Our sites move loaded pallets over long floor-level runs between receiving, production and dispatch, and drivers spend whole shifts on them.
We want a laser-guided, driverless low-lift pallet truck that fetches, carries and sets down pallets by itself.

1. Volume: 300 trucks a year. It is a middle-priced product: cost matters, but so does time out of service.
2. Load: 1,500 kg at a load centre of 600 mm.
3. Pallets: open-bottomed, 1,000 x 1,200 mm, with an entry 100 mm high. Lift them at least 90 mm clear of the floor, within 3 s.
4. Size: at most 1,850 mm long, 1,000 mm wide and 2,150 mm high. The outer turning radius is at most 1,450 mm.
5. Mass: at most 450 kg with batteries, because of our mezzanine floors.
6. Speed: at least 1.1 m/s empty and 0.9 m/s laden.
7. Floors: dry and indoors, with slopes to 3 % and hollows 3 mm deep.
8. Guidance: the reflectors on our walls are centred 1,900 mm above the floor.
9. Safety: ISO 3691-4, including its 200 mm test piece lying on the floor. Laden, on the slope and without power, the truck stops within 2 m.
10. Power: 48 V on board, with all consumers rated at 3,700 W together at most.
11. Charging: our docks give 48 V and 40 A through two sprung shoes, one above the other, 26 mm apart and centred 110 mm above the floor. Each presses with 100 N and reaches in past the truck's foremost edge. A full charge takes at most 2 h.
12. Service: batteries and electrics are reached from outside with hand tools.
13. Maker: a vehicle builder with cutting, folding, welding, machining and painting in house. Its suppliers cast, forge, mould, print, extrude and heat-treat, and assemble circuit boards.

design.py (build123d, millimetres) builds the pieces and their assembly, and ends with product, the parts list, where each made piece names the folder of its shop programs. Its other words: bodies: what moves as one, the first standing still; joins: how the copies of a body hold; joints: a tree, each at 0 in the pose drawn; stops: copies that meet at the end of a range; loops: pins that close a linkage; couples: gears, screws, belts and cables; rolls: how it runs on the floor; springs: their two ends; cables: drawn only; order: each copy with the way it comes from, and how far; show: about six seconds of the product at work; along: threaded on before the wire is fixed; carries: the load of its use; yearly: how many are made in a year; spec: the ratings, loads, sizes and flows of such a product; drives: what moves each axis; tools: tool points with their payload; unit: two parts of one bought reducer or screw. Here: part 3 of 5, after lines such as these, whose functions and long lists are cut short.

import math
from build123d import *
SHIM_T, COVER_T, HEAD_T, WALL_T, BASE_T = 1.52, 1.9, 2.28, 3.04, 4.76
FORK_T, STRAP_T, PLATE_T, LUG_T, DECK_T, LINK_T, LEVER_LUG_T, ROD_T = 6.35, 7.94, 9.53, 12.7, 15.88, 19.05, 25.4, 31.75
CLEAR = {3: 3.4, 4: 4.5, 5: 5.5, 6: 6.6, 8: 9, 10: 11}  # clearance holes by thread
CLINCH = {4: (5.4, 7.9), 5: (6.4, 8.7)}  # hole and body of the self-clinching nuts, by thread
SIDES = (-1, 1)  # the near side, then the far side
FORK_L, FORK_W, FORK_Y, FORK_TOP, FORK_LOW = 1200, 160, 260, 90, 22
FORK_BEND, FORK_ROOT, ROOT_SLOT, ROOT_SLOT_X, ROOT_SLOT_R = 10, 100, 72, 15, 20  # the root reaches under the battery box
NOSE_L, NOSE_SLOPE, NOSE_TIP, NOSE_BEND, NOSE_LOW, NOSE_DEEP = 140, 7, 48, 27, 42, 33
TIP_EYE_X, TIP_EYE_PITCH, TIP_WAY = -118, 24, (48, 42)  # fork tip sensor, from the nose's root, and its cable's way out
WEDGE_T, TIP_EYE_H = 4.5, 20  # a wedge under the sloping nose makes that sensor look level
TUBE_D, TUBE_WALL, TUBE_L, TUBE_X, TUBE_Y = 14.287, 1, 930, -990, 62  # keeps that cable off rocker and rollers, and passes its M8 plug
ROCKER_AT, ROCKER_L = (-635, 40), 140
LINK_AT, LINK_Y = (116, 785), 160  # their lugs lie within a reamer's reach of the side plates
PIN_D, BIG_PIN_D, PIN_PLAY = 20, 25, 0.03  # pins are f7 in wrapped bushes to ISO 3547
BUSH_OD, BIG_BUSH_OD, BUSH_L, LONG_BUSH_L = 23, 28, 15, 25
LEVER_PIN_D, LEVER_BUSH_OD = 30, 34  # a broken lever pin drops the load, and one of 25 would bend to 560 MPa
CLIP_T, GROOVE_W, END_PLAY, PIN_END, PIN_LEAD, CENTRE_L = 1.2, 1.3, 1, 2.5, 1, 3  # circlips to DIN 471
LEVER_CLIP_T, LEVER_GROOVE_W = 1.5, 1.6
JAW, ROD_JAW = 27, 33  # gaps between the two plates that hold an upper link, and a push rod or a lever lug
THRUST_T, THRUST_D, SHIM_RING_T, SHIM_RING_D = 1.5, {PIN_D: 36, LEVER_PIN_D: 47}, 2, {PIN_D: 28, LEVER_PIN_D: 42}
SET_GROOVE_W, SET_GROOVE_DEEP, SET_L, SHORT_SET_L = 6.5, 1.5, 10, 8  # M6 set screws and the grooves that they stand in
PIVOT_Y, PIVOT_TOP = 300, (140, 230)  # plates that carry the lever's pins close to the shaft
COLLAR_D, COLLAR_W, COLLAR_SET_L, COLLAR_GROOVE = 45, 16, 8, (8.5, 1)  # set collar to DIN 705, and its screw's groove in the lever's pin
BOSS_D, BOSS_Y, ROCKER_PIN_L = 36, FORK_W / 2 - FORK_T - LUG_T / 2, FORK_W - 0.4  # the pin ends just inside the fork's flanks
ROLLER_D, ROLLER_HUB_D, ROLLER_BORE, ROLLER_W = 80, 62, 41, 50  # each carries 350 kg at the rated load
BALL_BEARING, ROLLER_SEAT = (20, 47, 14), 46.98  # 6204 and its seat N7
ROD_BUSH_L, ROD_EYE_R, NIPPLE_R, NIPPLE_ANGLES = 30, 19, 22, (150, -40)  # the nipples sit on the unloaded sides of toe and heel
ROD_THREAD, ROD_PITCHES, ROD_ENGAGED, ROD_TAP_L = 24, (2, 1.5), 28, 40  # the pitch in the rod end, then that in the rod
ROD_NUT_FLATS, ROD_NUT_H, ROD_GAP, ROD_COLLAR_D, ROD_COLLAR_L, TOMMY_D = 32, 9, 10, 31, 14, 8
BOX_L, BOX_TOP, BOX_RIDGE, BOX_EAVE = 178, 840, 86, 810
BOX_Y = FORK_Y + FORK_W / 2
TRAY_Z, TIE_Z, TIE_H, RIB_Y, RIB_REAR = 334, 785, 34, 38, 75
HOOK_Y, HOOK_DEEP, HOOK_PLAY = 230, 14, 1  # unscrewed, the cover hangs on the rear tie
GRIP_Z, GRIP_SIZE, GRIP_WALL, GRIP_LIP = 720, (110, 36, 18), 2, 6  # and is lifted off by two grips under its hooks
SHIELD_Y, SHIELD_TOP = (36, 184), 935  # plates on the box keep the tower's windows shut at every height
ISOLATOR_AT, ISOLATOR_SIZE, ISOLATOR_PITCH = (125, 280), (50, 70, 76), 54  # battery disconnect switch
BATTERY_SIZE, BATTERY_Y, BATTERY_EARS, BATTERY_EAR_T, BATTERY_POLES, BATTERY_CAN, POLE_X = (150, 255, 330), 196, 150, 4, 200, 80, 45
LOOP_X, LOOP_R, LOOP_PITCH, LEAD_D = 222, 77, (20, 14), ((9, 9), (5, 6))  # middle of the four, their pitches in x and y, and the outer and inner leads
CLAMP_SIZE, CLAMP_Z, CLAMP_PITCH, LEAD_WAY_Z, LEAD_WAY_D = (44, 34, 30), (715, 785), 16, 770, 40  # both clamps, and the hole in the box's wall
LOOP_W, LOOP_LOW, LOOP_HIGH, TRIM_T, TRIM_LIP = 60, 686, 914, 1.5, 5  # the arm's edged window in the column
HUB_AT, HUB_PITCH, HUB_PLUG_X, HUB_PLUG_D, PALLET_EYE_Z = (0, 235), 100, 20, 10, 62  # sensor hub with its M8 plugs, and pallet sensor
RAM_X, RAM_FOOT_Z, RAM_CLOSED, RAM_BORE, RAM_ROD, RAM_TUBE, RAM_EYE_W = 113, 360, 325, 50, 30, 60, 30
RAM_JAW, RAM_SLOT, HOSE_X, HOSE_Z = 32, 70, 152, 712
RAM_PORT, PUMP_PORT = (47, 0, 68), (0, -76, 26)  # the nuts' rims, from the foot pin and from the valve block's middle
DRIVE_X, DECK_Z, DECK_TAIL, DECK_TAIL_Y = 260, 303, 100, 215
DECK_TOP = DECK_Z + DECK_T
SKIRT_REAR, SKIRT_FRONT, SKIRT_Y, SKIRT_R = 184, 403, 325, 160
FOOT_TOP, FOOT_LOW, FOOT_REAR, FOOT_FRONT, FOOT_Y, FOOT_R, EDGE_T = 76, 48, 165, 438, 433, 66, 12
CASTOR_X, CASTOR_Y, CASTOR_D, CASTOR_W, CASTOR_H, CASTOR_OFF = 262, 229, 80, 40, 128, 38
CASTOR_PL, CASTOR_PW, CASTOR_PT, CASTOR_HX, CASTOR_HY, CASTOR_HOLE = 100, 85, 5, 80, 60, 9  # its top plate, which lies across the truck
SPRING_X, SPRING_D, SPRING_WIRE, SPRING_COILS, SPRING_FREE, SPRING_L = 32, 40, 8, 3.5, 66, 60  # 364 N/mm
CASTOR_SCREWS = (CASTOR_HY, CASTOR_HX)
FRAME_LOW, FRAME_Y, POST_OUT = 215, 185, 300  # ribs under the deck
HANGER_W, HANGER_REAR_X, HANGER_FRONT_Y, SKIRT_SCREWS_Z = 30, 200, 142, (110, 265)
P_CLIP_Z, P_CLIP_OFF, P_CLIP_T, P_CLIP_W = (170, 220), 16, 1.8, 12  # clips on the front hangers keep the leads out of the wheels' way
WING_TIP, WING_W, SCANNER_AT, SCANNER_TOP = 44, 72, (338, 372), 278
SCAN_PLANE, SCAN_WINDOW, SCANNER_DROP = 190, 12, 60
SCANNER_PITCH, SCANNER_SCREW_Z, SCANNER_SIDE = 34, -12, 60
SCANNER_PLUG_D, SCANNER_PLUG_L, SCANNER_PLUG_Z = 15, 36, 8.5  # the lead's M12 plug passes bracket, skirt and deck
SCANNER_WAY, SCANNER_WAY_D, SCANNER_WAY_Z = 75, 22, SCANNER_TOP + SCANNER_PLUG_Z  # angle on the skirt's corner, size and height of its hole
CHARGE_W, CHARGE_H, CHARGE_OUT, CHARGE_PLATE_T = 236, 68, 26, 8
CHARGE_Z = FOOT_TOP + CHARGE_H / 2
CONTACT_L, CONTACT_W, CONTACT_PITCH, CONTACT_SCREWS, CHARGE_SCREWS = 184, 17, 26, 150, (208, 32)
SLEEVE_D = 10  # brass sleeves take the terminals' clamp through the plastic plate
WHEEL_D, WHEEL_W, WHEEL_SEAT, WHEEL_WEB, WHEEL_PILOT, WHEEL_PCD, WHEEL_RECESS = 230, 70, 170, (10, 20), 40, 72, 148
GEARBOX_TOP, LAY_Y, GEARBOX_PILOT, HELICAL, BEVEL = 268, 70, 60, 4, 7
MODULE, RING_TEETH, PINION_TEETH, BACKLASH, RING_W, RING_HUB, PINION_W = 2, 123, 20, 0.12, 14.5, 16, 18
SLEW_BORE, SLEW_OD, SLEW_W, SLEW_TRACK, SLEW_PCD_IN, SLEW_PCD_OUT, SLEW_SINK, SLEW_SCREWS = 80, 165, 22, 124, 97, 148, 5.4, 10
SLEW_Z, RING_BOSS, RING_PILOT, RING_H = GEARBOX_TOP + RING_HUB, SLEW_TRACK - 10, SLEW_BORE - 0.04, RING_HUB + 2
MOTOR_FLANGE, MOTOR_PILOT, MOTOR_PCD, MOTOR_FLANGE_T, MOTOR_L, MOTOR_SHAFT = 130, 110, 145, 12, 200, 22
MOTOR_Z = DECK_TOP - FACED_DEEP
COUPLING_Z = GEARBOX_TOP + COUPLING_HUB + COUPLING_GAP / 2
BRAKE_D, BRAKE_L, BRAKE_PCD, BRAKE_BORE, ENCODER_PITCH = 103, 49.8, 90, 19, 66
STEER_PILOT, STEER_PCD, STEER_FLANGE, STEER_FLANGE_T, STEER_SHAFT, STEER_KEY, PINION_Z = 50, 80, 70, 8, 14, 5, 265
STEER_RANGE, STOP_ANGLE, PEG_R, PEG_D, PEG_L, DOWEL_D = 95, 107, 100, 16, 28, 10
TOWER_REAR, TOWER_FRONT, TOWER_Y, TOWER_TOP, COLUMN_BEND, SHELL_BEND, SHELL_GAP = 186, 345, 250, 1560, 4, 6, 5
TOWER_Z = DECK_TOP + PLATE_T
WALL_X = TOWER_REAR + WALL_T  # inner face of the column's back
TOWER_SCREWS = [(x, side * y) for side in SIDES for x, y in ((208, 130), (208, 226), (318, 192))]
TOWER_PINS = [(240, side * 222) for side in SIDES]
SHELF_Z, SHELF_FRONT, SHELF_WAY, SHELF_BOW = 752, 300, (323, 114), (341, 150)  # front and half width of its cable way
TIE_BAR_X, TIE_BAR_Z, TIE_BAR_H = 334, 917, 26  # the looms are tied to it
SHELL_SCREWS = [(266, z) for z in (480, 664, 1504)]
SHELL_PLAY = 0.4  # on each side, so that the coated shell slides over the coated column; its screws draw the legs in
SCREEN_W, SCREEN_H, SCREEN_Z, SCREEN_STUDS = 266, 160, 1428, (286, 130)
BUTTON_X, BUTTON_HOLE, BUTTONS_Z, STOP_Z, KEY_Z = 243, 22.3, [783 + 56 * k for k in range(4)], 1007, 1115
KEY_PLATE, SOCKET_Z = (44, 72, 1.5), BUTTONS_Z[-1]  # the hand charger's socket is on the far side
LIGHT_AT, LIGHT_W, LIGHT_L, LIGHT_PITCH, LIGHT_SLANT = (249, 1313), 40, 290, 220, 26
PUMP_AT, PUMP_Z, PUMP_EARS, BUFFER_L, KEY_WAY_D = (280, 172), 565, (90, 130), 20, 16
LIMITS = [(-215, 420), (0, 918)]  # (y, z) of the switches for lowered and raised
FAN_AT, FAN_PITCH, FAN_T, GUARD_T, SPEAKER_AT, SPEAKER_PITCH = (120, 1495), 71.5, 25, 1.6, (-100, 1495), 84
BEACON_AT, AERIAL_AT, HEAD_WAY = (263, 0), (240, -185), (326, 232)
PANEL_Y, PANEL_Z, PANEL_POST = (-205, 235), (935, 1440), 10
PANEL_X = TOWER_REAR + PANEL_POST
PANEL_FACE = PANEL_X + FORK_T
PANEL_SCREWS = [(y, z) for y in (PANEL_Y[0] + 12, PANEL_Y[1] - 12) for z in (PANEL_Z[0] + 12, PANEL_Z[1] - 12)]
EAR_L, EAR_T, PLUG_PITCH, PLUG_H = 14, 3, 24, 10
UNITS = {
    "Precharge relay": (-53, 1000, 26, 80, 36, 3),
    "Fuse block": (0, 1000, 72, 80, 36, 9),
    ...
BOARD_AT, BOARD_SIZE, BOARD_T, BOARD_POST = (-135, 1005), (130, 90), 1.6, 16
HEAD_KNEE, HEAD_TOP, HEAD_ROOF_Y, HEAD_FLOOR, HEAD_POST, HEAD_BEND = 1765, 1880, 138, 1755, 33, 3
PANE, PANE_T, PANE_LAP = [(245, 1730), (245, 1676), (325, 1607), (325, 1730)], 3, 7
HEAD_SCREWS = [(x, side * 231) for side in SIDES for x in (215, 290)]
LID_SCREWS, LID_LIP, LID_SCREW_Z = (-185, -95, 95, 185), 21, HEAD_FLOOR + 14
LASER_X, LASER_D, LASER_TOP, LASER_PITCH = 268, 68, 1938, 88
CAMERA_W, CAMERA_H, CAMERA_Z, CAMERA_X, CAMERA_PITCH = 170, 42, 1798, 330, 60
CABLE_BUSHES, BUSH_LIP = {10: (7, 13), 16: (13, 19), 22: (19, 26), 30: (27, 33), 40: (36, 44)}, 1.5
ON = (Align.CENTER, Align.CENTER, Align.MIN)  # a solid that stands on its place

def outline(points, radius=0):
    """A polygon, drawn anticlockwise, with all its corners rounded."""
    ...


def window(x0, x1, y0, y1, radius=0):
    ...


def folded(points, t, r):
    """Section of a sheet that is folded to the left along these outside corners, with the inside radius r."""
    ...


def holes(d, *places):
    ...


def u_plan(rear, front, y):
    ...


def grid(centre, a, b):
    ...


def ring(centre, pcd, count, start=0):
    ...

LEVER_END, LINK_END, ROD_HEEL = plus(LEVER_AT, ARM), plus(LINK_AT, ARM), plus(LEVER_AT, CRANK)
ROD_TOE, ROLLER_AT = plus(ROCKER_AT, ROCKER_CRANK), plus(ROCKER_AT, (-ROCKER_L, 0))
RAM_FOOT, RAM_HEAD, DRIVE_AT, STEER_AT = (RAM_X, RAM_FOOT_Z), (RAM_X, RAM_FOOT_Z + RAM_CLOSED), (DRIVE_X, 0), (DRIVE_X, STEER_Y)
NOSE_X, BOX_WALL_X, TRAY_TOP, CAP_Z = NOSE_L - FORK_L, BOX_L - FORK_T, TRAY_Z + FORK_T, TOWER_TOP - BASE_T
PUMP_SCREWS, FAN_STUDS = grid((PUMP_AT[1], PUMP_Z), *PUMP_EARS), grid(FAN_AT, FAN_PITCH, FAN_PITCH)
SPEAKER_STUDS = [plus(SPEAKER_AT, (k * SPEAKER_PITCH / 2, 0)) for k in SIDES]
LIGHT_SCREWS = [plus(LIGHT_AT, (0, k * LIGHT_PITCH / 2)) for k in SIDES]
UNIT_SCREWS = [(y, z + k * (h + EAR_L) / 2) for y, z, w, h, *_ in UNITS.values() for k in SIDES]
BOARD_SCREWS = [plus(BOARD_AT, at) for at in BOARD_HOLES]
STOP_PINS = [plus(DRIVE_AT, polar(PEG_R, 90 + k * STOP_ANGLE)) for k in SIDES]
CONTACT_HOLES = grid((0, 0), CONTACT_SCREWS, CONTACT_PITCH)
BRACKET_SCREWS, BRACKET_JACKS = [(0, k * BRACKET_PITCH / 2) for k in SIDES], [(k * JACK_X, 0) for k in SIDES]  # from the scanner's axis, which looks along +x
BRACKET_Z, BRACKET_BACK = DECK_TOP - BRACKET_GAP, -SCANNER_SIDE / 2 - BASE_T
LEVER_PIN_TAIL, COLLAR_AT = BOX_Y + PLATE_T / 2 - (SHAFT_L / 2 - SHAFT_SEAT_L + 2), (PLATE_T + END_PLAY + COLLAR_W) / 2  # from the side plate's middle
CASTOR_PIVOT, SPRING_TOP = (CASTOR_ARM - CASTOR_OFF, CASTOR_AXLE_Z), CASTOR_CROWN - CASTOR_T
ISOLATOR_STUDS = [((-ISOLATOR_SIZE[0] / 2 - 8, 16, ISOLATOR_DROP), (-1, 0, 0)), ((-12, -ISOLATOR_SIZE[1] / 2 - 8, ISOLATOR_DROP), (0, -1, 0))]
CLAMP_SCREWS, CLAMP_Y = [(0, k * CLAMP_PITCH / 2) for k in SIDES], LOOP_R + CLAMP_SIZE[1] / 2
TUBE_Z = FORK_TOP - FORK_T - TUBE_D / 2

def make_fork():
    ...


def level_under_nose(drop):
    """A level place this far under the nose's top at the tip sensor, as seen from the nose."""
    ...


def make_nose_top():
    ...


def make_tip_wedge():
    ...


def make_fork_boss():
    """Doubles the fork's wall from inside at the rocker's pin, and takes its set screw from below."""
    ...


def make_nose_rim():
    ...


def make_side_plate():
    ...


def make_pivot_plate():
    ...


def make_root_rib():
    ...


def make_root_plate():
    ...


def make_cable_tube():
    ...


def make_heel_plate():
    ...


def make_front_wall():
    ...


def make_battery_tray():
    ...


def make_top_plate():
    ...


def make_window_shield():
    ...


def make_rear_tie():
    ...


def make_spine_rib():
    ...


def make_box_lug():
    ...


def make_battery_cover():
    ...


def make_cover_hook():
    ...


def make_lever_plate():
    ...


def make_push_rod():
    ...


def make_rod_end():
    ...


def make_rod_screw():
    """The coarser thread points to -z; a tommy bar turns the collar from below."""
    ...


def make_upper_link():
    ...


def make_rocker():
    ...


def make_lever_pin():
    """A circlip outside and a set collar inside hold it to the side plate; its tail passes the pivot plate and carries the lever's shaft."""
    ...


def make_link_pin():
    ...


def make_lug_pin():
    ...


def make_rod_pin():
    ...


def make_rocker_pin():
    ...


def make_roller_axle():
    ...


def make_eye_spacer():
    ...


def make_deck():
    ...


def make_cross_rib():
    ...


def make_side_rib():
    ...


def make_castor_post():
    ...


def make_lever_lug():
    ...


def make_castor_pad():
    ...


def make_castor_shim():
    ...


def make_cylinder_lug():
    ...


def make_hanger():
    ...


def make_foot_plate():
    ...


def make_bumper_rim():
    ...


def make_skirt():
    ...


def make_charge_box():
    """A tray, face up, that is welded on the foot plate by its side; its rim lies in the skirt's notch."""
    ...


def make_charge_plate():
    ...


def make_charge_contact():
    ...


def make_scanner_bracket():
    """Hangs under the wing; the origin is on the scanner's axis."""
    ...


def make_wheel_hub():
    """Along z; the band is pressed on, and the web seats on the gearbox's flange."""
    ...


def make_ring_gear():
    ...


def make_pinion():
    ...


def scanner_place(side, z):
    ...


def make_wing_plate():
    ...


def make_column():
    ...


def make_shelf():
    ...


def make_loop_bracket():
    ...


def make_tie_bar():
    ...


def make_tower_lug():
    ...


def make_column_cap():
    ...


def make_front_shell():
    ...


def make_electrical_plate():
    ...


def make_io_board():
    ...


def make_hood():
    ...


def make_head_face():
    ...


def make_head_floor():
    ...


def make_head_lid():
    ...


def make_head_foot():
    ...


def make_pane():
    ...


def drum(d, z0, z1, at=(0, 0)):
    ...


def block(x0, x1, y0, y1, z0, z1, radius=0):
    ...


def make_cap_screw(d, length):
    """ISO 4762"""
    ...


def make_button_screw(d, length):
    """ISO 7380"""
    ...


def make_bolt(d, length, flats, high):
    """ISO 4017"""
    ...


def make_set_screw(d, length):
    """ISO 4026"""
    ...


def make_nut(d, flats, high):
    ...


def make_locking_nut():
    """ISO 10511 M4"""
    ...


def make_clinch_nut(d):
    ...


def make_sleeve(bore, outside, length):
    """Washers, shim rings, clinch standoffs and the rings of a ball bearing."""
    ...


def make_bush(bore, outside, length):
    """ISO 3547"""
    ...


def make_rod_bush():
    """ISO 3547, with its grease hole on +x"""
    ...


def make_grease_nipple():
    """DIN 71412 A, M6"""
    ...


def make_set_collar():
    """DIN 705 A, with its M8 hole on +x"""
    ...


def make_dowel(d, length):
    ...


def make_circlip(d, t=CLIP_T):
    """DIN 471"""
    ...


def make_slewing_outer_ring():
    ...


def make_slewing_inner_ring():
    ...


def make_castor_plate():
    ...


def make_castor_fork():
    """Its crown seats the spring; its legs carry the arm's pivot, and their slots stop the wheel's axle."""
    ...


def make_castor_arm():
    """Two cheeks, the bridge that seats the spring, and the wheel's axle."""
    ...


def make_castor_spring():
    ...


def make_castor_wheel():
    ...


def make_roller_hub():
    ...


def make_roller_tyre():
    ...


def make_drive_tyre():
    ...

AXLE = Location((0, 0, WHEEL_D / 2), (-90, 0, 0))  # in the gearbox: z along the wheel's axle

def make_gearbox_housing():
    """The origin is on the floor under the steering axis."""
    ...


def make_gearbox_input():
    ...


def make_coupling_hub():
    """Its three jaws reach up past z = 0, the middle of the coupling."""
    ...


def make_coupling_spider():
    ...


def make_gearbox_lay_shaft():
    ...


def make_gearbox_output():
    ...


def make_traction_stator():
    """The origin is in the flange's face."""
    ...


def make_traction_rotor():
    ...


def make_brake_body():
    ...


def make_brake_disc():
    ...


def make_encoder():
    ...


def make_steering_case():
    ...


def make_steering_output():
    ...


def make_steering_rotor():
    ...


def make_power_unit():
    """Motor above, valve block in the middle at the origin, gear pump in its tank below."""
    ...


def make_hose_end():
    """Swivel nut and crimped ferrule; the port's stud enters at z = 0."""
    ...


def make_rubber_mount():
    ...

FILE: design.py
# ---------------------------------------------------------------- Bought parts: electrics
def make_battery():
    """Stands on its middle; two ears in front take the screws."""
    (deep, wide, high), front = BATTERY_SIZE, BATTERY_SIZE[0] / 2
    with BuildPart() as battery:
        add(block(-front, front, -wide / 2, wide / 2, 0, high, 6))
        with BuildSketch(Plane.YZ.offset(front - BATTERY_EAR_T)):
            for k in SIDES:
                add(window(k * BATTERY_EARS / 2 - 14, k * BATTERY_EARS / 2 + 14, high - 6, high + 26, 4))
                add(holes(CLEAR[6], (k * BATTERY_EARS / 2, high + 14)), mode=Mode.SUBTRACT)
        extrude(amount=BATTERY_EAR_T)
        for k in SIDES:  # poles and CAN plugs
            add(drum(26, high, high + 14, (-POLE_X, k * BATTERY_POLES / 2)))
            add(drum(14, high, high + 14, (-POLE_X, k * BATTERY_CAN / 2)))
    return battery.part


def make_isolator_body():
    """Hangs under the top plate at z = 0; its studs point back and inward."""
    deep, wide, high = ISOLATOR_SIZE
    with BuildPart() as body:
        add(block(-deep / 2, deep / 2, -wide / 2, wide / 2, -high, 0, 5))
        add(drum(12, 0, 18))
        add(drum(8, 18, 30))
        for at, way in ISOLATOR_STUDS:
            with Locations(Plane(at, z_dir=way).offset(-8)):
                Cylinder(10, 8, align=ON)
        for k in SIDES:
            add(drum(6, -10, 0, (0, k * ISOLATOR_PITCH / 2)), mode=Mode.SUBTRACT)
    return body.part


def make_isolator_knob():
    """Struck down it parts the battery's plus lead, and stays so until it is pulled up."""
    with BuildPart() as knob:
        add(drum(44, 34, 50))
        fillet(knob.edges().sort_by(Axis.Z)[-1], 10)
        add(drum(20, 18, 34))
        add(drum(8, 18, 32), mode=Mode.SUBTRACT)
    return knob.part


def make_charge_socket():
    """Panel face at z = 0, with its cap shut."""
    with BuildPart() as socket:
        add(drum(32, 0, 12))
        chamfer(socket.edges().sort_by(Axis.Z)[-1], 2)
        add(drum(22, -14, 0))
        add(drum(18, -28, -14))
    return socket.part


def plug_spots(name):
    """The plugs on a unit's face, in rows from its lower edge."""
    _, _, wide, high, _, count = UNITS[name]
    row = min(int(wide // PLUG_PITCH), count)
    return [((k % row - (row - 1) / 2) * PLUG_PITCH, 15 - high / 2 + k // row * PLUG_PITCH) for k in range(count)]


def make_unit(name):
    """A boxed unit for the electrical plate, face up, with two ears and its keyed plugs."""
    _, _, wide, high, deep, _ = UNITS[name]
    spots = plug_spots(name)
    with BuildPart() as unit:
        add(block(-wide / 2, wide / 2, -high / 2, high / 2, 0, deep, 3))
        with BuildSketch():
            RectangleRounded(24, high + 2 * EAR_L, 3)
            add(holes(CLEAR[4], *[(0, k * (high + EAR_L) / 2) for k in SIDES]), mode=Mode.SUBTRACT)
        extrude(amount=EAR_T)
        with BuildSketch(Plane.XY.offset(deep)):
            with Locations(*spots):
                RectangleRounded(17, 15, 2)
        extrude(amount=PLUG_H)
        if high > 100:  # cooling grooves above the plugs
            with BuildSketch(Plane.XY.offset(deep)):
                for k in range(int(wide // 12)):
                    x = 12 * (k - (wide // 12 - 1) / 2)
                    add(window(x - 3, x + 3, spots[-1][1] + 18, high / 2))
            extrude(amount=-8, mode=Mode.SUBTRACT)
    return unit.part


def make_barrel_sensor():
    """M12 x 1, looking down from z = 0."""
    with BuildPart() as sensor:
        add(drum(12, 0, 45))
        add(drum(10, 45, 58))
    return sensor.part


def make_tip_sensor():
    with BuildPart() as sensor:
        add(block(-6, 6, -16, 16, -TIP_EYE_H, 0, 2))
        with BuildSketch(Plane.YZ.offset(-8)):  # lens and cable outlet
            add(holes(8, (0, -TIP_EYE_H / 2)))
        extrude(amount=20)
        for k in SIDES:
            add(drum(CLEAR[3], -TIP_EYE_H, 0, (0, k * TIP_EYE_PITCH / 2)), mode=Mode.SUBTRACT)
    return sensor.part


def make_sensor_hub():
    high = 2 * (HUB_PLUG_X - PLATE_T)
    with BuildPart() as hub:
        add(block(-40, 40, -16, 16, 0, high, 3))
        with BuildSketch():
            SlotOverall(HUB_PITCH + 14, 14)
            add(holes(CLEAR[4], *[(k * HUB_PITCH / 2, 0) for k in SIDES]), mode=Mode.SUBTRACT)
        extrude(amount=EAR_T)
        for places, reach in (((-25, 0, 25), 26), ((0,), -26)):  # M8 plugs
            with BuildSketch(Plane.XZ):
                add(holes(HUB_PLUG_D, *[(x, high / 2) for x in places]))
            extrude(amount=reach)
    return hub.part


def make_scanner():
    """Hangs from z = 0 and looks along +x."""
    half, beam = SCANNER_SIDE / 2, SCAN_PLANE - SCANNER_TOP
    with BuildPart() as scanner:
        add(block(-half, half, -half, half, -44, 0))
        fillet(scanner.edges().filter_by(Axis.Z).group_by(Axis.X)[-1], 24)
        with Locations((2, 0, -96)):  # optics hood
            Cone(19, 26, 52, align=ON)
        with Locations((2, 0, beam)):  # the beam's window
            Cylinder(half, SCAN_WINDOW, mode=Mode.SUBTRACT)
            Cylinder(18.5, SCAN_WINDOW)
        add(block(2, 18, -8, 8, 0, 2 * SCANNER_PLUG_Z, 3))  # its M12 socket points back
        with BuildSketch(Plane.YZ.offset(2)):
            add(holes(12, (0, SCANNER_PLUG_Z)))
        extrude(amount=-10)
        with BuildSketch(Plane.YZ.offset(-half)):
            add(holes(4, *[(k * SCANNER_PITCH / 2, SCANNER_SCREW_Z) for k in SIDES]))
        extrude(amount=9, mode=Mode.SUBTRACT)
    return scanner.part


def make_scanner_plug():
    """M12, moulded on its lead; the socket enters at z = 0."""
    with BuildPart() as moulded:
        add(drum(SCANNER_PLUG_D, 0, 12))
        add(drum(SCANNER_PLUG_D - 1, 12, SCANNER_PLUG_L))
        chamfer(moulded.edges().sort_by(Axis.Z)[-1], 2)
        add(drum(12, 0, 8), mode=Mode.SUBTRACT)
    return moulded.part


def make_safety_edge():
    with BuildPart() as edge:
        with BuildSketch(Plane.XY.offset(FOOT_LOW)):
            add(folded(u_plan(FOOT_REAR, FOOT_FRONT + EDGE_T, FOOT_Y + EDGE_T), EDGE_T, FOOT_R))
        extrude(amount=FOOT_TOP - FOOT_LOW, dir=(0, 0, 1))
        outer = edge.edges().filter_by(Plane.XY).filter_by(lambda e: e.length > EDGE_T + 1 and (
            e.radius > FOOT_R + 1 if e.geom_type == GeomType.CIRCLE else e.center().X > FOOT_FRONT + 1 or abs(e.center().Y) > FOOT_Y + 1))
        fillet(outer, 9)
    return edge.part


def make_laser_housing():
    """Hangs under the roof, which is z = 0."""
    top = LASER_TOP - HEAD_TOP + HEAD_T
    with BuildPart() as laser:
        add(block(-53, 53, -53, 53, -54, 0, 8))
        add(drum(40, 0, top - 14))  # spinning mirror
        add(drum(LASER_D, top - 14, top))
        chamfer(laser.edges().sort_by(Axis.Z)[-1], 2)
        add(block(-9, 9, 50, 63, -36, -18, 2))  # plug
        for place in grid((0, 0), LASER_PITCH, LASER_PITCH):
            add(drum(4, -9, 0, place), mode=Mode.SUBTRACT)
    return laser.part


def make_laser_window():
    return make_sleeve(LASER_D - 6, LASER_D, LASER_TOP - HEAD_TOP + HEAD_T - 14)


def make_camera():
    """Stands on the head's floor and looks along +x."""
    z, front = CAMERA_Z - HEAD_FLOOR - HEAD_T, TOWER_FRONT - CAMERA_X - 1
    with BuildPart() as camera:
        with BuildSketch(Plane.YZ.offset(-24)):
            with Locations((0, z)):
                RectangleRounded(CAMERA_W, CAMERA_H, 7)
        extrude(amount=24 + front)
        add(block(-16, 4, -42, 42, 0, z, 3))
        add(block(-18, -2, CAMERA_W / 2 - 2, CAMERA_W / 2 + 10, z - 7, z + 7, 2))  # plug
        with BuildSketch(Plane.YZ.offset(front)):  # lenses and projector
            add(holes(20, *[(y, z) for y in (-55, -12, 55)]))
        extrude(amount=-2, mode=Mode.SUBTRACT)
        for k in SIDES:
            add(drum(4, 0, 9, (-6, k * CAMERA_PITCH / 2)), mode=Mode.SUBTRACT)
    return camera.part


def make_beacon():
    with BuildPart() as beacon:
        add(drum(44, 0, 68))
        fillet(beacon.edges().sort_by(Axis.Z)[-1], 4)
        add(drum(12, -14, 0))
    return beacon.part


def make_aerial():
    with BuildPart() as aerial:
        add(drum(40, 0, 12))
        fillet(aerial.edges().sort_by(Axis.Z)[-1], 5)
        add(drum(12, -14, 0))
    return aerial.part


def make_screen():
    """Face up; z = 0 is the flange that lies behind the shell, and the glass is sunk in its bezel."""
    with BuildPart() as screen:
        with BuildSketch():
            RectangleRounded(SCREEN_STUDS[0] + 16, SCREEN_H + 12, 5)
            add(holes(CLEAR[4], *grid((0, 0), *SCREEN_STUDS)), mode=Mode.SUBTRACT)
        extrude(amount=-EAR_T)
        add(block(-SCREEN_W / 2, SCREEN_W / 2, -SCREEN_H / 2, SCREEN_H / 2, -36, COVER_T, 2.5))
        add(block(3 - SCREEN_W / 2, SCREEN_W / 2 - 3, 3 - SCREEN_H / 2, SCREEN_H / 2 - 3, -14, COVER_T), mode=Mode.SUBTRACT)
        add(block(44, 62, -SCREEN_H / 2 - 10, -SCREEN_H / 2 + 2, -32, -18, 2))  # plug
    return screen.part


def make_light_bar():
    """Both ends slant, like the shell's edge, toward the short side on +x."""
    w, h = LIGHT_W / 2, LIGHT_L / 2
    with BuildPart() as bar:
        with BuildSketch():
            add(outline([(-w, -h), (w, LIGHT_SLANT - h), (w, h - LIGHT_SLANT), (-w, h)], 6))
        extrude(amount=9)
        fillet(bar.edges().group_by(Axis.Z)[-1], 3)
        add(drum(9, -10, 0))  # cable outlet
        for k in SIDES:
            add(drum(4, 0, 6.5, (0, k * LIGHT_PITCH / 2)), mode=Mode.SUBTRACT)
    return bar.part

def make_button_bezel():
    with BuildPart() as bezel:
        add(drum(35, 0, 7))
        chamfer(bezel.edges().sort_by(Axis.Z)[-1], 1.5)
        add(drum(22, -14, 0))
        add(drum(26.2, 2, 7), mode=Mode.SUBTRACT)
    return bezel.part


def make_button_block():
    """Ring nut and contact block behind the panel."""
    with BuildPart() as contacts:
        add(drum(29, -14.5, -WALL_T))
        add(block(-15, 15, -19, 19, -40, -14.5, 2))
        add(drum(22, -14.5, 0), mode=Mode.SUBTRACT)
    return contacts.part


def make_button_cap():
    with BuildPart() as cap:
        add(drum(26, 2, 8))
        fillet(cap.edges().sort_by(Axis.Z)[-1], 1.5)
    return cap.part


def make_stop_head():
    with BuildPart() as head:
        add(drum(35, 11, 20))
        fillet(head.edges().sort_by(Axis.Z)[-1], 6)
        add(drum(26, 2, 11))
    return head.part


def make_key_plate():
    with BuildPart() as plate:
        with BuildSketch():
            RectangleRounded(*KEY_PLATE[:2], 4)
            Circle(BUTTON_HOLE / 2, mode=Mode.SUBTRACT)
        extrude(amount=KEY_PLATE[2])
    return plate.part


def make_key_barrel():
    with BuildPart() as barrel:
        add(drum(26, 2, 10))
        add(block(-1.2, 1.2, -6, 6, 4, 10), mode=Mode.SUBTRACT)
    return barrel.part


def make_fan():
    with BuildPart() as fan:
        add(block(-40, 40, -40, 40, 0, FAN_T, 4))
        add(drum(76, 0, FAN_T), mode=Mode.SUBTRACT)
        add(drum(35, 0, 24))
        with PolarLocations(0, 7):
            with Locations(Location((27, 0, 13), (40, 0, 0))):
                Box(21, 20, 1.2)
        with Locations((0, 0, 1.5)):  # struts
            Box(78, 4, 3)
            Box(4, 78, 3)
        for place in grid((0, 0), FAN_PITCH, FAN_PITCH):
            add(drum(4.3, 0, FAN_T, place), mode=Mode.SUBTRACT)
    return fan.part


def make_fan_guard():
    eyes = grid((0, 0), FAN_PITCH, FAN_PITCH)
    with BuildPart() as guard:
        with BuildSketch():
            for r in (38, 30, 22, 14, 6):
                Circle(r)
                Circle(r - GUARD_T, mode=Mode.SUBTRACT)
            with PolarLocations(0, 2, 45, 180):
                Rectangle(math.dist(eyes[0], eyes[-1]), GUARD_T)
            add(holes(8, *eyes))
            add(holes(CLEAR[4], *eyes), mode=Mode.SUBTRACT)
        extrude(amount=GUARD_T)
    return guard.part


def make_speaker():
    with BuildPart() as speaker:
        with BuildSketch():
            Circle(36)
            SlotOverall(SPEAKER_PITCH + 12, 14)
            add(holes(CLEAR[4], *[(k * SPEAKER_PITCH / 2, 0) for k in SIDES]), mode=Mode.SUBTRACT)
        extrude(amount=5)
        with Locations((0, 0, 5)):
            Cone(34, 20, 16, align=ON)
        add(drum(42, 21, 34))
        Cone(31, 12, 16, align=ON, mode=Mode.SUBTRACT)
    return speaker.part


def make_cable_bush(hole, t):
    """Pushed into a sheet of thickness t, whose face is z = 0."""
    bore, lip = CABLE_BUSHES[hole]
    with BuildPart() as bush:
        add(drum(hole, -t, 0))
        add(drum(lip, 0, BUSH_LIP))
        add(drum(bore, -t, BUSH_LIP), mode=Mode.SUBTRACT)
    return bush.part


def make_lead_clamp():
    """Split across each pair of leads, which run along z, so that no lug or plug has to pass it; the battery leads lie on +y."""
    with BuildPart() as clamp:
        Box(*CLAMP_SIZE)
        fillet(clamp.edges().filter_by(Axis.Z), 3)
        with BuildSketch():
            for j, pair in zip((1, -1), LEAD_D):
                for i, d in zip(SIDES, pair):
                    add(holes(d, (i * LOOP_PITCH[0] / 2, j * LOOP_PITCH[1] / 2)))
        extrude(amount=CLAMP_SIZE[2], both=True, mode=Mode.SUBTRACT)
        with BuildSketch(Plane.XZ):
            add(holes(CLEAR[5], *CLAMP_SCREWS))
        extrude(amount=CLAMP_SIZE[1], both=True, mode=Mode.SUBTRACT)
    return clamp.part


def make_edge_trim():
    """Grips the edge of the window in the column's back, whose outer face is z = 0."""
    frame = lambda out, z0, z1: block(-LOOP_W / 2 - out, LOOP_W / 2 + out, LOOP_LOW - out, LOOP_HIGH + out, z0, z1, 12 + out)
    with BuildPart() as trim:
        add(frame(0, 0, WALL_T))
        for z in (-TRIM_T, WALL_T):
            add(frame(TRIM_LIP, z, z + TRIM_T))
        add(frame(-TRIM_T, -TRIM_T, WALL_T + TRIM_T), mode=Mode.SUBTRACT)
    return trim.part


def make_p_clip(d):
    """Its screw is on the z axis, and its loop lies along y on the +x side."""
    r = d / 2 + 2.3  # over band and lining
    with BuildPart() as clip:
        with BuildSketch(Plane.XZ):
            add(window(-6, P_CLIP_OFF, 0, P_CLIP_T))
            add(holes(2 * r, (P_CLIP_OFF, r + 0.1)))
            add(holes(d, (P_CLIP_OFF, r + 0.1)), mode=Mode.SUBTRACT)
        extrude(amount=P_CLIP_W / 2, both=True)
        add(drum(5.3, 0, P_CLIP_T), mode=Mode.SUBTRACT)
    return clip.part


def make_cover_grip():
    """A closed pocket that snaps into the cover, whose outer face is z = 0."""
    (wide, high, deep), t = GRIP_SIZE, GRIP_WALL
    frame = lambda out, z0, z1: block(-wide / 2 - out, wide / 2 + out, -high / 2 - out, high / 2 + out, z0, z1, 6 + out)
    with BuildPart() as grip:
        add(frame(0, -deep, 0))
        add(frame(GRIP_LIP, 0, t))
        with BuildSketch(Plane.YZ):  # barbs
            for k in SIDES:
                add(outline([(k * high / 2, -COVER_T - 0.1), (k * (high / 2 + 0.6), -COVER_T - 0.1), (k * high / 2, -COVER_T - 4)]))
        extrude(amount=wide / 6, both=True)
        add(frame(-t, t - deep, t), mode=Mode.SUBTRACT)
    return grip.part


def make_cable_lug():
    with BuildPart() as lug:
        add(drum(12, 0, 2))
        add(block(4, 14, -5, 5, 0, 12, 1))
        add(drum(11.6, 2, 12), mode=Mode.SUBTRACT)
        add(drum(6.4, 0, 2), mode=Mode.SUBTRACT)
    return lug.part


# ---------------------------------------------------------------- Assembly
UP, DOWN, AHEAD, BACK, FAR, NEAR = (0, 0, 1), (0, 0, -1), (1, 0, 0), (-1, 0, 0), (0, 1, 0), (0, -1, 0)
FORKS, LINKS = [side * FORK_Y for side in SIDES], [side * LINK_Y for side in SIDES]
BOARD_X = PANEL_X + BOARD_POST
BATTERY_X = BOX_WALL_X - BATTERY_SIZE[0] / 2
CHARGE_X = SKIRT_FRONT + CHARGE_OUT
ROD_PINS = [(at, y) for at in (ROD_TOE, ROD_HEEL) for y in FORKS]
LINK_PINS = [(at, y) for at in (LINK_AT, LINK_END) for y in LINKS]
JAWS = [(LEVER_END, y, ROD_JAW) for y in FORKS] + [(at, y, JAW) for at, y in LINK_PINS]
ROD_EYES = [(at, y, angle) for at, angle in zip((ROD_TOE, ROD_HEEL), NIPPLE_ANGLES) for y in FORKS]
COLLAR_Y, HANGER_BACK = BOX_Y + PLATE_T / 2 - COLLAR_AT, SKIRT_FRONT - WALL_T - PLATE_T
ROLLERS = [y + k * (ROLLER_W + SHIM_RING_T) / 2 for y in FORKS for k in SIDES]
RACES = [y + k * (ROLLER_W - BALL_BEARING[2]) / 2 - BALL_BEARING[2] / 2 for y in ROLLERS for k in SIDES]
STOP_BUTTONS = [(side, STOP_Z) for side in SIDES]


def facing(point, way):
    """A place whose z points that way; on walls, y stays upright."""
    across = {AHEAD: FAR, BACK: NEAR, FAR: BACK}.get(way, AHEAD)
    return Plane(point, x_dir=across, z_dir=way).location


def on_axis(pivot, y, way=FAR):
    return facing((pivot[0], y, pivot[1]), way)


def at_pivot(pivot, y):
    return Pos(pivot[0], y, pivot[1])


def clips(pivot, y, grip):
    return [on_axis(pivot, y + side * (grip + END_PLAY + GROOVE_W - CLIP_T) / 2, (0, side, 0)) * Rot(0, 0, 180) for side in SIDES]


def in_jaw(pivot, y, gap, depth):
    """Two places that look inward, so deep in from a jaw's cheeks."""
    return [on_axis(pivot, y + side * (gap / 2 - depth), (0, -side, 0)) for side in SIDES]


def nose_place(y):
    return Location((NOSE_X, y, FORK_TOP), (0, -NOSE_SLOPE, 0))


def tip_place(y):
    return nose_place(y) * level_under_nose(WEDGE_T)


def on_hanger(side, z):
    return facing((HANGER_BACK, side * HANGER_FRONT_Y, z), BACK) * Rot(0, 0, 90 + 90 * side)


def side_wall(side, x, z, depth=0):
    return facing((x, side * (TOWER_Y - depth), z), (0, side, 0))


def unit_place(name):
    return facing((PANEL_FACE, *UNITS[name][:2]), AHEAD)


if __name__ == "__main__":
    fork, nose_top, nose_rim, side_plate, pivot_plate = make_fork(), make_nose_top(), make_nose_rim(), make_side_plate(), make_pivot_plate()
    root_rib, root_plate, boss, shield, hook, grip, wedge = make_root_rib(), make_root_plate(), make_fork_boss(), make_window_shield(), make_cover_hook(), make_cover_grip(), make_tip_wedge()
    rod_end, rod_screw, rod_pin, rod_bush, nipple, collar = make_rod_end(), make_rod_screw(), make_rod_pin(), make_rod_bush(), make_grease_nipple(), make_set_collar()
    lug_pin, rod_nut, coupling_hub, hose_end, lead_clamp = make_lug_pin(), make_nut(ROD_THREAD, ROD_NUT_FLATS, ROD_NUT_H), make_coupling_hub(), make_hose_end(), make_lead_clamp()
    thrust, shim_ring = ({d: make_sleeve(d + 0.1, outside[d], t) for d in outside} for outside, t in ((THRUST_D, THRUST_T), (SHIM_RING_D, SHIM_RING_T)))
    castor_arm, castor_spring, p_clip = make_castor_arm(), make_castor_spring(), {d: make_p_clip(d) for d in (5, 16)}
    short_set_screw, collar_screw = make_set_screw(6, SHORT_SET_L), make_set_screw(8, COLLAR_SET_L)
    spine_rib, box_lug, tower_lug, lever_plate, lever_pin = make_spine_rib(), make_box_lug(), make_tower_lug(), make_lever_plate(), make_lever_pin()
    push_rod, upper_link, rocker, link_pin, rocker_pin = make_push_rod(), make_upper_link(), make_rocker(), make_link_pin(), make_rocker_pin()
    roller_axle, roller_hub, roller_tyre, eye_spacer = make_roller_axle(), make_roller_hub(), make_roller_tyre(), make_eye_spacer()
    side_rib, castor_post, lever_lug, castor_pad, castor_shim = make_side_rib(), make_castor_post(), make_lever_lug(), make_castor_pad(), make_castor_shim()
    cylinder_lug, hanger, contact, bracket, head_foot, pane = make_cylinder_lug(), make_hanger(), make_charge_contact(), make_scanner_bracket(), make_head_foot(), make_pane()
    link_bush, rocker_bush, lever_bush = make_bush(PIN_D, BUSH_OD, BUSH_L), make_bush(PIN_D, BUSH_OD, LONG_BUSH_L), make_bush(LEVER_PIN_D, LEVER_BUSH_OD, LONG_BUSH_L)
    clip, big_clip, lever_clip, peg, dowel = make_circlip(PIN_D), make_circlip(BIG_PIN_D), make_circlip(LEVER_PIN_D, LEVER_CLIP_T), make_dowel(PEG_D, PEG_L), make_dowel(DOWEL_D, PEG_L)
    inner_race, outer_race = make_sleeve(PIN_D, 28.6, BALL_BEARING[2]), make_sleeve(28.7, *BALL_BEARING[1:])
    castor_top, castor_fork, castor_wheel, mount, battery = make_castor_plate(), make_castor_fork(), make_castor_wheel(), make_rubber_mount(), make_battery()
    sensor, tip_sensor, scanner, light_bar, cable_lug = make_barrel_sensor(), make_tip_sensor(), make_scanner(), make_light_bar(), make_cable_lug()
    bezel, contacts, button_cap, stop_head = make_button_bezel(), make_button_block(), make_button_cap(), make_stop_head()
    lock_nut, locking_nut, washer, contact_washer = make_nut(12, 18, 6), make_locking_nut(), make_sleeve(21, 37, 3), make_sleeve(6.4, 12, 1.6)
    cable_tube, scanner_plug, scanner_washer, contact_sleeve = make_cable_tube(), make_scanner_plug(), make_sleeve(4.3, 9, 0.8), make_sleeve(6.4, SLEEVE_D, CHARGE_PLATE_T)
    stud, clinch = {length: drum(4, 0, length) for length in (12, 16, 35)}, {d: make_clinch_nut(d) for d in CLINCH}
    panel_post, board_post, set_screw = make_sleeve(5, 7.1, PANEL_POST), make_sleeve(3, 4.2, BOARD_POST), make_set_screw(6, SET_L)
    small_bush, wide_bush, head_bush, deck_bush = (make_cable_bush(*size) for size in ((10, WALL_T), (16, FORK_T), (22, BASE_T), (30, PLATE_T)))
    bolt = make_bolt(10, 25, 16, 6.4)
    cap = {size: make_cap_screw(*size) for size in ((3, 6), (4, 8), (4, 10), (4, 12), (5, 16), (5, 25), (5, 40), (5, 60), (6, 16), (8, 16), (8, 20), (10, 20))}
    button = {size: make_button_screw(*size) for size in ((3, 30), (4, 8), (4, 14), (5, 8), (5, 10), (5, 12), (5, 16), (6, 10), (6, 12), (6, 14))}

    drive, axle, motor, steer = Pos(*DRIVE_AT, 0), Pos(*DRIVE_AT, 0) * AXLE, Pos(*DRIVE_AT, MOTOR_Z), Location((*STEER_AT, MOTOR_Z), (0, 0, 90))
    brake, pump, ram = motor * Pos(0, 0, MOTOR_L), Pos(*PUMP_AT, PUMP_Z), at_pivot(RAM_FOOT, 0)
    gear, laser = Location((*DRIVE_AT, GEARBOX_TOP), (0, 0, 90)), Pos(LASER_X, 0, HEAD_TOP - HEAD_T)
    charge = facing((CHARGE_X, 0, CHARGE_Z), AHEAD)
    castors = [Pos(CASTOR_X, side * CASTOR_Y, CASTOR_H) for side in SIDES]
    jaws, rod_jaws = ([k * (gap + LUG_T) / 2 for k in SIDES] for gap in (JAW, ROD_JAW))
    isolator, groove_r = Pos(*ISOLATOR_AT, BOX_TOP - FORK_T), PIN_D / 2 - SET_GROOVE_DEEP
    coupling, scanner_backs = Pos(*DRIVE_AT, COUPLING_Z), [scanner_place(side, SCANNER_TOP) * facing((BRACKET_BACK, k * SCANNER_PITCH / 2, SCANNER_SCREW_Z), BACK) for side in SIDES for k in SIDES]
    clamps = [Location((LOOP_X, side * LOOP_R, z), (90 - 90 * side, 0, 0)) for side, z in zip(SIDES, CLAMP_Z)]
    skirt_inside = (SKIRT_FRONT - WALL_T, SKIRT_Y - WALL_T)

    assembly = Compound(children=[
        Pos(0, 0, DECK_Z) * make_deck(),  # Deck-1
        Pos(RAM_X, 0, 0) * make_cross_rib(),  # Cross rib-1
        *[Pos(0, side * FRAME_Y, 0) * side_rib for side in SIDES],  # Side rib
        *[Location((CASTOR_X, 0, 0), (0, 0, turn)) * castor_post for turn in (180, 0)],  # Castor post
        *[Pos(0, y, 0) * lever_lug for y in FORKS],  # Lever lug
        *[place * Pos(0, 0, SHIM_T) * castor_pad for place in castors],  # Castor pad
        *[Pos(0, k * (RAM_JAW + LUG_T) / 2, 0) * cylinder_lug for k in SIDES],  # Cylinder lug
        *[Pos(skirt_inside[0], side * HANGER_FRONT_Y, 0) * hanger for side in SIDES],  # Hanger
        *[Location((HANGER_REAR_X, side * skirt_inside[1], 0), (0, 0, side * 90)) * hanger for side in SIDES],  # Hanger
        Pos(0, 0, FOOT_TOP) * make_foot_plate(),  # Foot plate-1
        make_bumper_rim(),  # Bumper rim-1
        make_safety_edge(),  # Safety edge-1
        make_skirt(),  # Skirt-1
        *[facing((SKIRT_FRONT, side * HANGER_FRONT_Y, z), AHEAD) * button[6, 10] for side in SIDES for z in SKIRT_SCREWS_Z],  # Skirt screw
        *[facing((HANGER_REAR_X, side * SKIRT_Y, z), (0, side, 0)) * button[6, 10] for side in SIDES for z in SKIRT_SCREWS_Z],  # Skirt screw
        charge * Pos(0, 0, -CHARGE_OUT) * make_charge_box(),  # Charge box-1
        charge * make_charge_plate(),  # Charge plate-1
        *[charge * Pos(0, k * CONTACT_PITCH / 2, CHARGE_PLATE_T) * contact for k in SIDES],  # Charge contact
        *[charge * Pos(*at) * contact_sleeve for at in CONTACT_HOLES],  # Contact sleeve
        *[charge * facing((*at, 0), DOWN) * contact_washer for at in CONTACT_HOLES[:2]],  # Contact washer
        *[charge * facing((*at, 0), DOWN) * cable_lug for at in CONTACT_HOLES[2:]],  # Cable lug
        *[charge * facing((*at, -2 if at[0] > 0 else -1.6), DOWN) * cap[6, 16] for at in CONTACT_HOLES],  # Contact screw
        *[charge * facing((*at, -HEAD_T), DOWN) * clinch[4] for at in grid((0, 0), *CHARGE_SCREWS)],  # Charge nut
        *[charge * Pos(*at, CHARGE_PLATE_T) * button[4, 14] for at in grid((0, 0), *CHARGE_SCREWS)],  # Charge screw
        *[on_hanger(-1, z) * p_clip[5] for z in P_CLIP_Z],  # Edge lead clip
        *[on_hanger(1, z) * p_clip[16] for z in P_CLIP_Z],  # Charge lead clip
        *[on_hanger(side, z) * Pos(0, 0, P_CLIP_T) * button[5, 10] for side in SIDES for z in P_CLIP_Z],  # Clip screw
        *[place * castor_shim for place in castors],  # Castor shim
        *[place * Rot(0, 0, 90) * castor_top for place in castors],  # Castor plate
        *[place * castor_fork for place in castors],  # Castor fork
        *[place * castor_arm for place in castors],  # Castor arm
        *[place * Pos(SPRING_X, 0, SPRING_TOP - SPRING_L) * castor_spring for place in castors],  # Castor spring
        *[place * castor_wheel for place in castors],  # Castor wheel
        *[place * facing((*at, -CASTOR_PT), DOWN) * cap[8, 16] for place in castors for at in grid((0, 0), *CASTOR_SCREWS)],  # Castor screw

        Pos(*DRIVE_AT, SLEW_Z) * make_slewing_outer_ring(),  # Slewing outer ring-1
        gear * Pos(0, 0, RING_HUB) * make_slewing_inner_ring(),  # Slewing inner ring-1
        *[facing((*at, SLEW_Z + SLEW_SINK), DOWN) * cap[5, 25] for at in ring(DRIVE_AT, SLEW_PCD_OUT, SLEW_SCREWS)],  # Outer ring screw
        *[Pos(*at, SLEW_Z + SLEW_W - SLEW_SINK) * cap[5, 40] for at in ring(DRIVE_AT, SLEW_PCD_IN, SLEW_SCREWS, 90)],  # Inner ring screw
        gear * make_ring_gear(),  # Ring gear-1
        gear * Pos(PEG_R, 0, 0.5) * peg,  # Stop pin-1
        *[Pos(*at, DECK_TOP - PEG_L - 1) * peg for at in STOP_PINS],  # Stop pin
        drive * make_gearbox_housing(),  # Gearbox housing-1
        drive * make_gearbox_input(),  # Gearbox input-1
        drive * Pos(0, LAY_Y, 0) * make_gearbox_lay_shaft(),  # Gearbox lay shaft-1
        axle * make_gearbox_output(),  # Gearbox output-1
        axle * make_wheel_hub(),  # Wheel hub-1
        axle * make_drive_tyre(),  # Drive tyre-1
        *[axle * facing((*at, WHEEL_WEB[0]), DOWN) * cap[10, 20] for at in ring((0, 0), WHEEL_PCD, 5)],  # Wheel screw
        *[coupling * Rot(turn, 0, 0) * coupling_hub for turn in (0, 180)],  # Coupling hub
        coupling * make_coupling_spider(),  # Coupling spider-1
        motor * make_traction_stator(),  # Traction stator-1
        motor * make_traction_rotor(),  # Traction rotor-1
        *[motor * Pos(*at, MOTOR_FLANGE_T) * cap[8, 20] for at in ring((0, 0), MOTOR_PCD, 4, 45)],  # Motor screw
        brake * make_brake_body(),  # Brake body-1
        brake * make_brake_disc(),  # Brake disc-1
        *[brake * Pos(*at, BRAKE_L) * cap[5, 60] for at in ring((0, 0), BRAKE_PCD, 3)],  # Brake screw
        brake * Pos(0, 0, BRAKE_L) * make_encoder(),  # Encoder-1
        *[brake * Pos(0, k * ENCODER_PITCH / 2, BRAKE_L + 2) * cap[3, 6] for k in SIDES],  # Encoder screw
        steer * make_steering_case(),  # Steering case-1
        steer * make_steering_rotor(),  # Steering rotor-1
        steer * make_steering_output(),  # Steering output-1
        *[steer * Pos(*at, STEER_FLANGE_T) * cap[5, 16] for at in ring((0, 0), STEER_PCD, 4, 45)],  # Steering screw
        Location((*STEER_AT, PINION_Z), (0, 0, 90)) * make_pinion(),  # Pinion-1
        facing((*STEER_AT, PINION_Z), DOWN) * make_sleeve(6.4, 18, 1.6),  # Pinion washer-1
        facing((*STEER_AT, PINION_Z - 1.6), DOWN) * cap[6, 16],  # Pinion screw-1
        Pos(DRIVE_X, PEG_R, GEARBOX_TOP + PEG_L + 2.5) * sensor,  # Proximity switch-1
        facing((BOX_L + 3, *LIMITS[0]), AHEAD) * sensor,  # Safety switch-1
        facing((BOX_L + 3, *LIMITS[1]), AHEAD) * sensor,  # Proximity switch-2
        Pos(DRIVE_X, PEG_R, DECK_TOP) * lock_nut,  # Lock nut-1
        *[facing((WALL_X, *at), AHEAD) * lock_nut for at in LIMITS],  # Lock nut

        Pos(0, 0, DECK_TOP) * make_wing_plate(),  # Wing plate-1
        make_column(),  # Column-1
        Pos(0, 0, SHELF_Z) * make_shelf(),  # Shelf-1
        *[Pos(0, y + jaw, 0) * tower_lug for y in LINKS for jaw in jaws],  # Tower lug
        Pos(TIE_BAR_X, 0, TIE_BAR_Z) * make_tie_bar(),  # Tie bar-1
        facing((TOWER_REAR, -LOOP_R, 0), AHEAD) * make_edge_trim(),  # Edge trim-1
        Pos(LOOP_X, CLAMP_Y + FORK_T / 2, CLAMP_Z[1]) * make_loop_bracket(),  # Loop bracket-1
        *[place * lead_clamp for place in clamps],  # Lead clamp
        *[place * on_axis(at, -CLAMP_SIZE[1] / 2, NEAR) * cap[5, 40] for place in clamps for at in CLAMP_SCREWS],  # Clamp screw
        Pos(0, 0, CAP_Z) * make_column_cap(),  # Column cap-1
        *[Pos(*at, DECK_Z + 1) * dowel for at in TOWER_PINS],  # Tower dowel
        *[Pos(*at, TOWER_Z) * bolt for at in TOWER_SCREWS],  # Tower screw
        *[scanner_place(side, BRACKET_Z) * bracket for side in SIDES],  # Scanner bracket
        *[scanner_place(side, SCANNER_TOP) * scanner for side in SIDES],  # Scanner
        *[scanner_place(side, SCANNER_WAY_Z) * facing((0, 0, 0), BACK) * scanner_plug for side in SIDES],  # Scanner plug
        *[place * scanner_washer for place in scanner_backs],  # Scanner washer
        *[place * Pos(0, 0, 0.8) * cap[4, 12] for place in scanner_backs],  # Scanner screw
        *[scanner_place(side, BRACKET_Z + SET_L) * Pos(*at) * set_screw for side in SIDES for at in BRACKET_JACKS],  # Jack screw
        *[scanner_place(side, TOWER_Z) * Pos(*at) * button[5, 16] for side in SIDES for at in BRACKET_SCREWS],  # Bracket screw
        pump * make_power_unit(),  # Power unit-1
        *[place * Pos(*port) * hose_end for place, port in ((ram, RAM_PORT), (pump, PUMP_PORT))],  # Hose end
        *[facing((WALL_X, *at), AHEAD) * mount for at in PUMP_SCREWS],  # Rubber mount
        *[facing((TOWER_REAR, *at), BACK) * button[6, 10] for at in PUMP_SCREWS],  # Pump screw
        *[facing((TOWER_REAR, *at), AHEAD) * panel_post for at in PANEL_SCREWS],  # Plate standoff
        Pos(PANEL_X, 0, 0) * make_electrical_plate(),  # Electrical plate-1
        *[facing((PANEL_FACE, *at), AHEAD) * button[5, 12] for at in PANEL_SCREWS],  # Plate screw
        unit_place("Precharge relay") * make_unit("Precharge relay"),  # Precharge relay-1
        unit_place("Fuse block") * make_unit("Fuse block"),  # Fuse block-1
        unit_place("Main contactor") * make_unit("Main contactor"),  # Main contactor-1
        unit_place("Pump contactor") * make_unit("Pump contactor"),  # Pump contactor-1
        unit_place("Charge contactor") * make_unit("Charge contactor"),  # Charge contactor-1
        unit_place("Traction drive") * make_unit("Traction drive"),  # Traction drive-1
        unit_place("Steering drive") * make_unit("Steering drive"),  # Steering drive-1
        unit_place("Motion controller") * make_unit("Motion controller"),  # Motion controller-1
        unit_place("Safety controller") * make_unit("Safety controller"),  # Safety controller-1
        unit_place("Converter") * make_unit("Converter"),  # Converter-1
        unit_place("Computer") * make_unit("Computer"),  # Computer-1
        unit_place("Network switch") * make_unit("Network switch"),  # Network switch-1
        *[facing((PANEL_FACE + EAR_T, *at), AHEAD) * cap[4, 10] for at in UNIT_SCREWS],  # Unit screw
        *[facing((PANEL_X, *at), AHEAD) * board_post for at in BOARD_SCREWS],  # Board standoff
        facing((BOARD_X, *BOARD_AT), AHEAD) * make_io_board(),  # IO board-1
        *[facing((BOARD_X + BOARD_T, *at), AHEAD) * cap[3, 6] for at in BOARD_SCREWS],  # Board screw
        facing((WALL_X, *FAN_AT), AHEAD) * make_fan(),  # Fan-1
        facing((WALL_X + FAN_T, *FAN_AT), AHEAD) * make_fan_guard(),  # Fan guard-1
        *[facing((TOWER_REAR, *at), AHEAD) * stud[35] for at in FAN_STUDS],  # Fan stud
        *[facing((WALL_X + FAN_T + GUARD_T, *at), AHEAD) * locking_nut for at in FAN_STUDS],  # Fan nut
        facing((WALL_X, *SPEAKER_AT), AHEAD) * make_speaker(),  # Speaker-1
        *[facing((TOWER_REAR, *at), AHEAD) * stud[16] for at in SPEAKER_STUDS],  # Speaker stud
        *[facing((WALL_X + 5, *at), AHEAD) * locking_nut for at in SPEAKER_STUDS],  # Speaker nut
        *[side_wall(side, *LIGHT_AT) * Rot(0, 0, 90 + 90 * side) * light_bar for side in SIDES],  # Light bar
        *[side_wall(-side, at[0], at[1], 2 * TOWER_Y - WALL_T) * cap[4, 8] for side in SIDES for at in LIGHT_SCREWS],  # Light screw
        *[side_wall(-1, BUTTON_X, z) * bezel for z in BUTTONS_Z],  # Button bezel
        *[side_wall(-1, BUTTON_X, z) * button_cap for z in BUTTONS_Z],  # Button cap
        *[side_wall(-1, BUTTON_X, z) * contacts for z in BUTTONS_Z],  # Button contacts
        *[side_wall(side, BUTTON_X, z) * bezel for side, z in STOP_BUTTONS],  # Stop bezel
        *[side_wall(side, BUTTON_X, z) * stop_head for side, z in STOP_BUTTONS],  # Stop head
        *[side_wall(side, BUTTON_X, z) * contacts for side, z in STOP_BUTTONS],  # Stop contacts
        side_wall(-1, BUTTON_X, KEY_Z) * make_key_plate(),  # Key plate-1
        side_wall(-1, BUTTON_X, KEY_Z, -KEY_PLATE[2]) * bezel,  # Key bezel-1
        side_wall(-1, BUTTON_X, KEY_Z, -KEY_PLATE[2]) * make_key_barrel(),  # Key barrel-1
        side_wall(-1, BUTTON_X, KEY_Z) * contacts,  # Key contacts-1

        side_wall(1, BUTTON_X, SOCKET_Z) * make_charge_socket(),  # Charge socket-1
        side_wall(1, BUTTON_X, SOCKET_Z, WALL_T + 6) * make_nut(22, 27, 6),  # Socket nut-1
        make_front_shell(),  # Front shell-1
        *[side_wall(side, *at, -SHELL_PLAY - COVER_T) * button[5, 8] for side in SIDES for at in SHELL_SCREWS],  # Shell screw
        *[side_wall(-side, *at, 2 * TOWER_Y - WALL_T) * clinch[5] for side in SIDES for at in SHELL_SCREWS],  # Shell nut
        facing((TOWER_FRONT, 0, SCREEN_Z), AHEAD) * make_screen(),  # Screen-1
        *[facing((TOWER_FRONT + COVER_T, *at), BACK) * stud[12] for at in grid((0, SCREEN_Z), *SCREEN_STUDS)],  # Screen stud
        *[facing((TOWER_FRONT - EAR_T, *at), BACK) * locking_nut for at in grid((0, SCREEN_Z), *SCREEN_STUDS)],  # Screen nut

        make_hood(),  # Hood-1
        Pos(TOWER_FRONT - HEAD_T, 0, 0) * make_head_face(),  # Head face-1
        make_head_floor(),  # Head floor-1
        *[Pos(0, y, TOWER_TOP) * head_foot for _, y in HEAD_SCREWS[::2]],  # Head foot
        *[facing((*at, CAP_Z), DOWN) * button[6, 12] for at in HEAD_SCREWS],  # Head screw
        *[Pos(0, side * (TOWER_Y - HEAD_T - PANE_T / 2), 0) * pane for side in SIDES],  # Pane
        Pos(TOWER_REAR, 0, 0) * make_head_lid(),  # Head lid-1
        *[facing((TOWER_REAR - HEAD_T, y, LID_SCREW_Z), BACK) * button[4, 8] for y in LID_SCREWS],  # Lid screw
        *[facing((TOWER_REAR + HEAD_T, y, LID_SCREW_Z), AHEAD) * clinch[4] for y in LID_SCREWS],  # Lid nut
        laser * make_laser_housing(),  # Laser housing-1
        laser * make_laser_window(),  # Laser window-1
        *[Pos(*at, HEAD_TOP) * button[4, 8] for at in grid((LASER_X, 0), LASER_PITCH, LASER_PITCH)],  # Laser screw
        Pos(CAMERA_X, 0, HEAD_FLOOR + HEAD_T) * make_camera(),  # Camera-1
        *[facing((CAMERA_X - 6, k * CAMERA_PITCH / 2, HEAD_FLOOR), DOWN) * button[4, 8] for k in SIDES],  # Camera screw
        Pos(*BEACON_AT, TOWER_TOP) * make_beacon(),  # Beacon-1
        Pos(*AERIAL_AT, TOWER_TOP) * make_aerial(),  # Aerial-1
        *[facing((*at, CAP_Z), DOWN) * lock_nut for at in (BEACON_AT, AERIAL_AT)],  # Cap nut

        *[Pos(0, y, 0) * fork for y in FORKS],  # Fork
        *[at_pivot(ROCKER_AT, y + k * BOSS_Y) * boss for y in FORKS for k in SIDES],  # Fork boss
        *[nose_place(y) * nose_top for y in FORKS],  # Nose top
        *[nose_place(y) * nose_rim for y in FORKS],  # Nose rim
        make_heel_plate(),  # Heel plate-1
        *[Pos(0, side * (BOX_Y + PLATE_T / 2), 0) * side_plate for side in SIDES],  # Side plate
        *[Pos(0, side * (PIVOT_Y + LINK_T / 2), 0) * pivot_plate for side in SIDES],  # Pivot plate
        *[Pos(0, side * (PIVOT_Y + LINK_T / 2), 0) * root_rib for side in SIDES],  # Root rib
        *[Pos(FORK_ROOT, side * (PIVOT_Y + BOX_Y) / 2, 0) * root_plate for side in SIDES],  # Root plate
        *[facing((TUBE_X, side * (FORK_Y - TUBE_Y), TUBE_Z), AHEAD) * cable_tube for side in SIDES],  # Cable tube
        Pos(0, 0, TRAY_Z) * make_battery_tray(),  # Battery tray-1
        Pos(BOX_WALL_X, 0, 0) * make_front_wall(),  # Front wall-1
        Pos(0, 0, BOX_TOP - FORK_T) * make_top_plate(),  # Top plate-1
        *[Pos(BOX_L, side * sum(SHIELD_Y) / 2, 0) * shield for side in SIDES],  # Window shield
        make_rear_tie(),  # Rear tie-1
        *[Pos(0, side * (RIB_Y + PLATE_T / 2), 0) * spine_rib for side in SIDES],  # Spine rib
        *[Pos(0, y + jaw, 0) * box_lug for y in LINKS for jaw in jaws],  # Box lug
        make_battery_cover(),  # Battery cover-1
        *[Pos(0, side * HOOK_Y, 0) * hook for side in SIDES],  # Cover hook
        *[facing((-COVER_T, side * HOOK_Y, GRIP_Z), BACK) * grip for side in SIDES],  # Cover grip
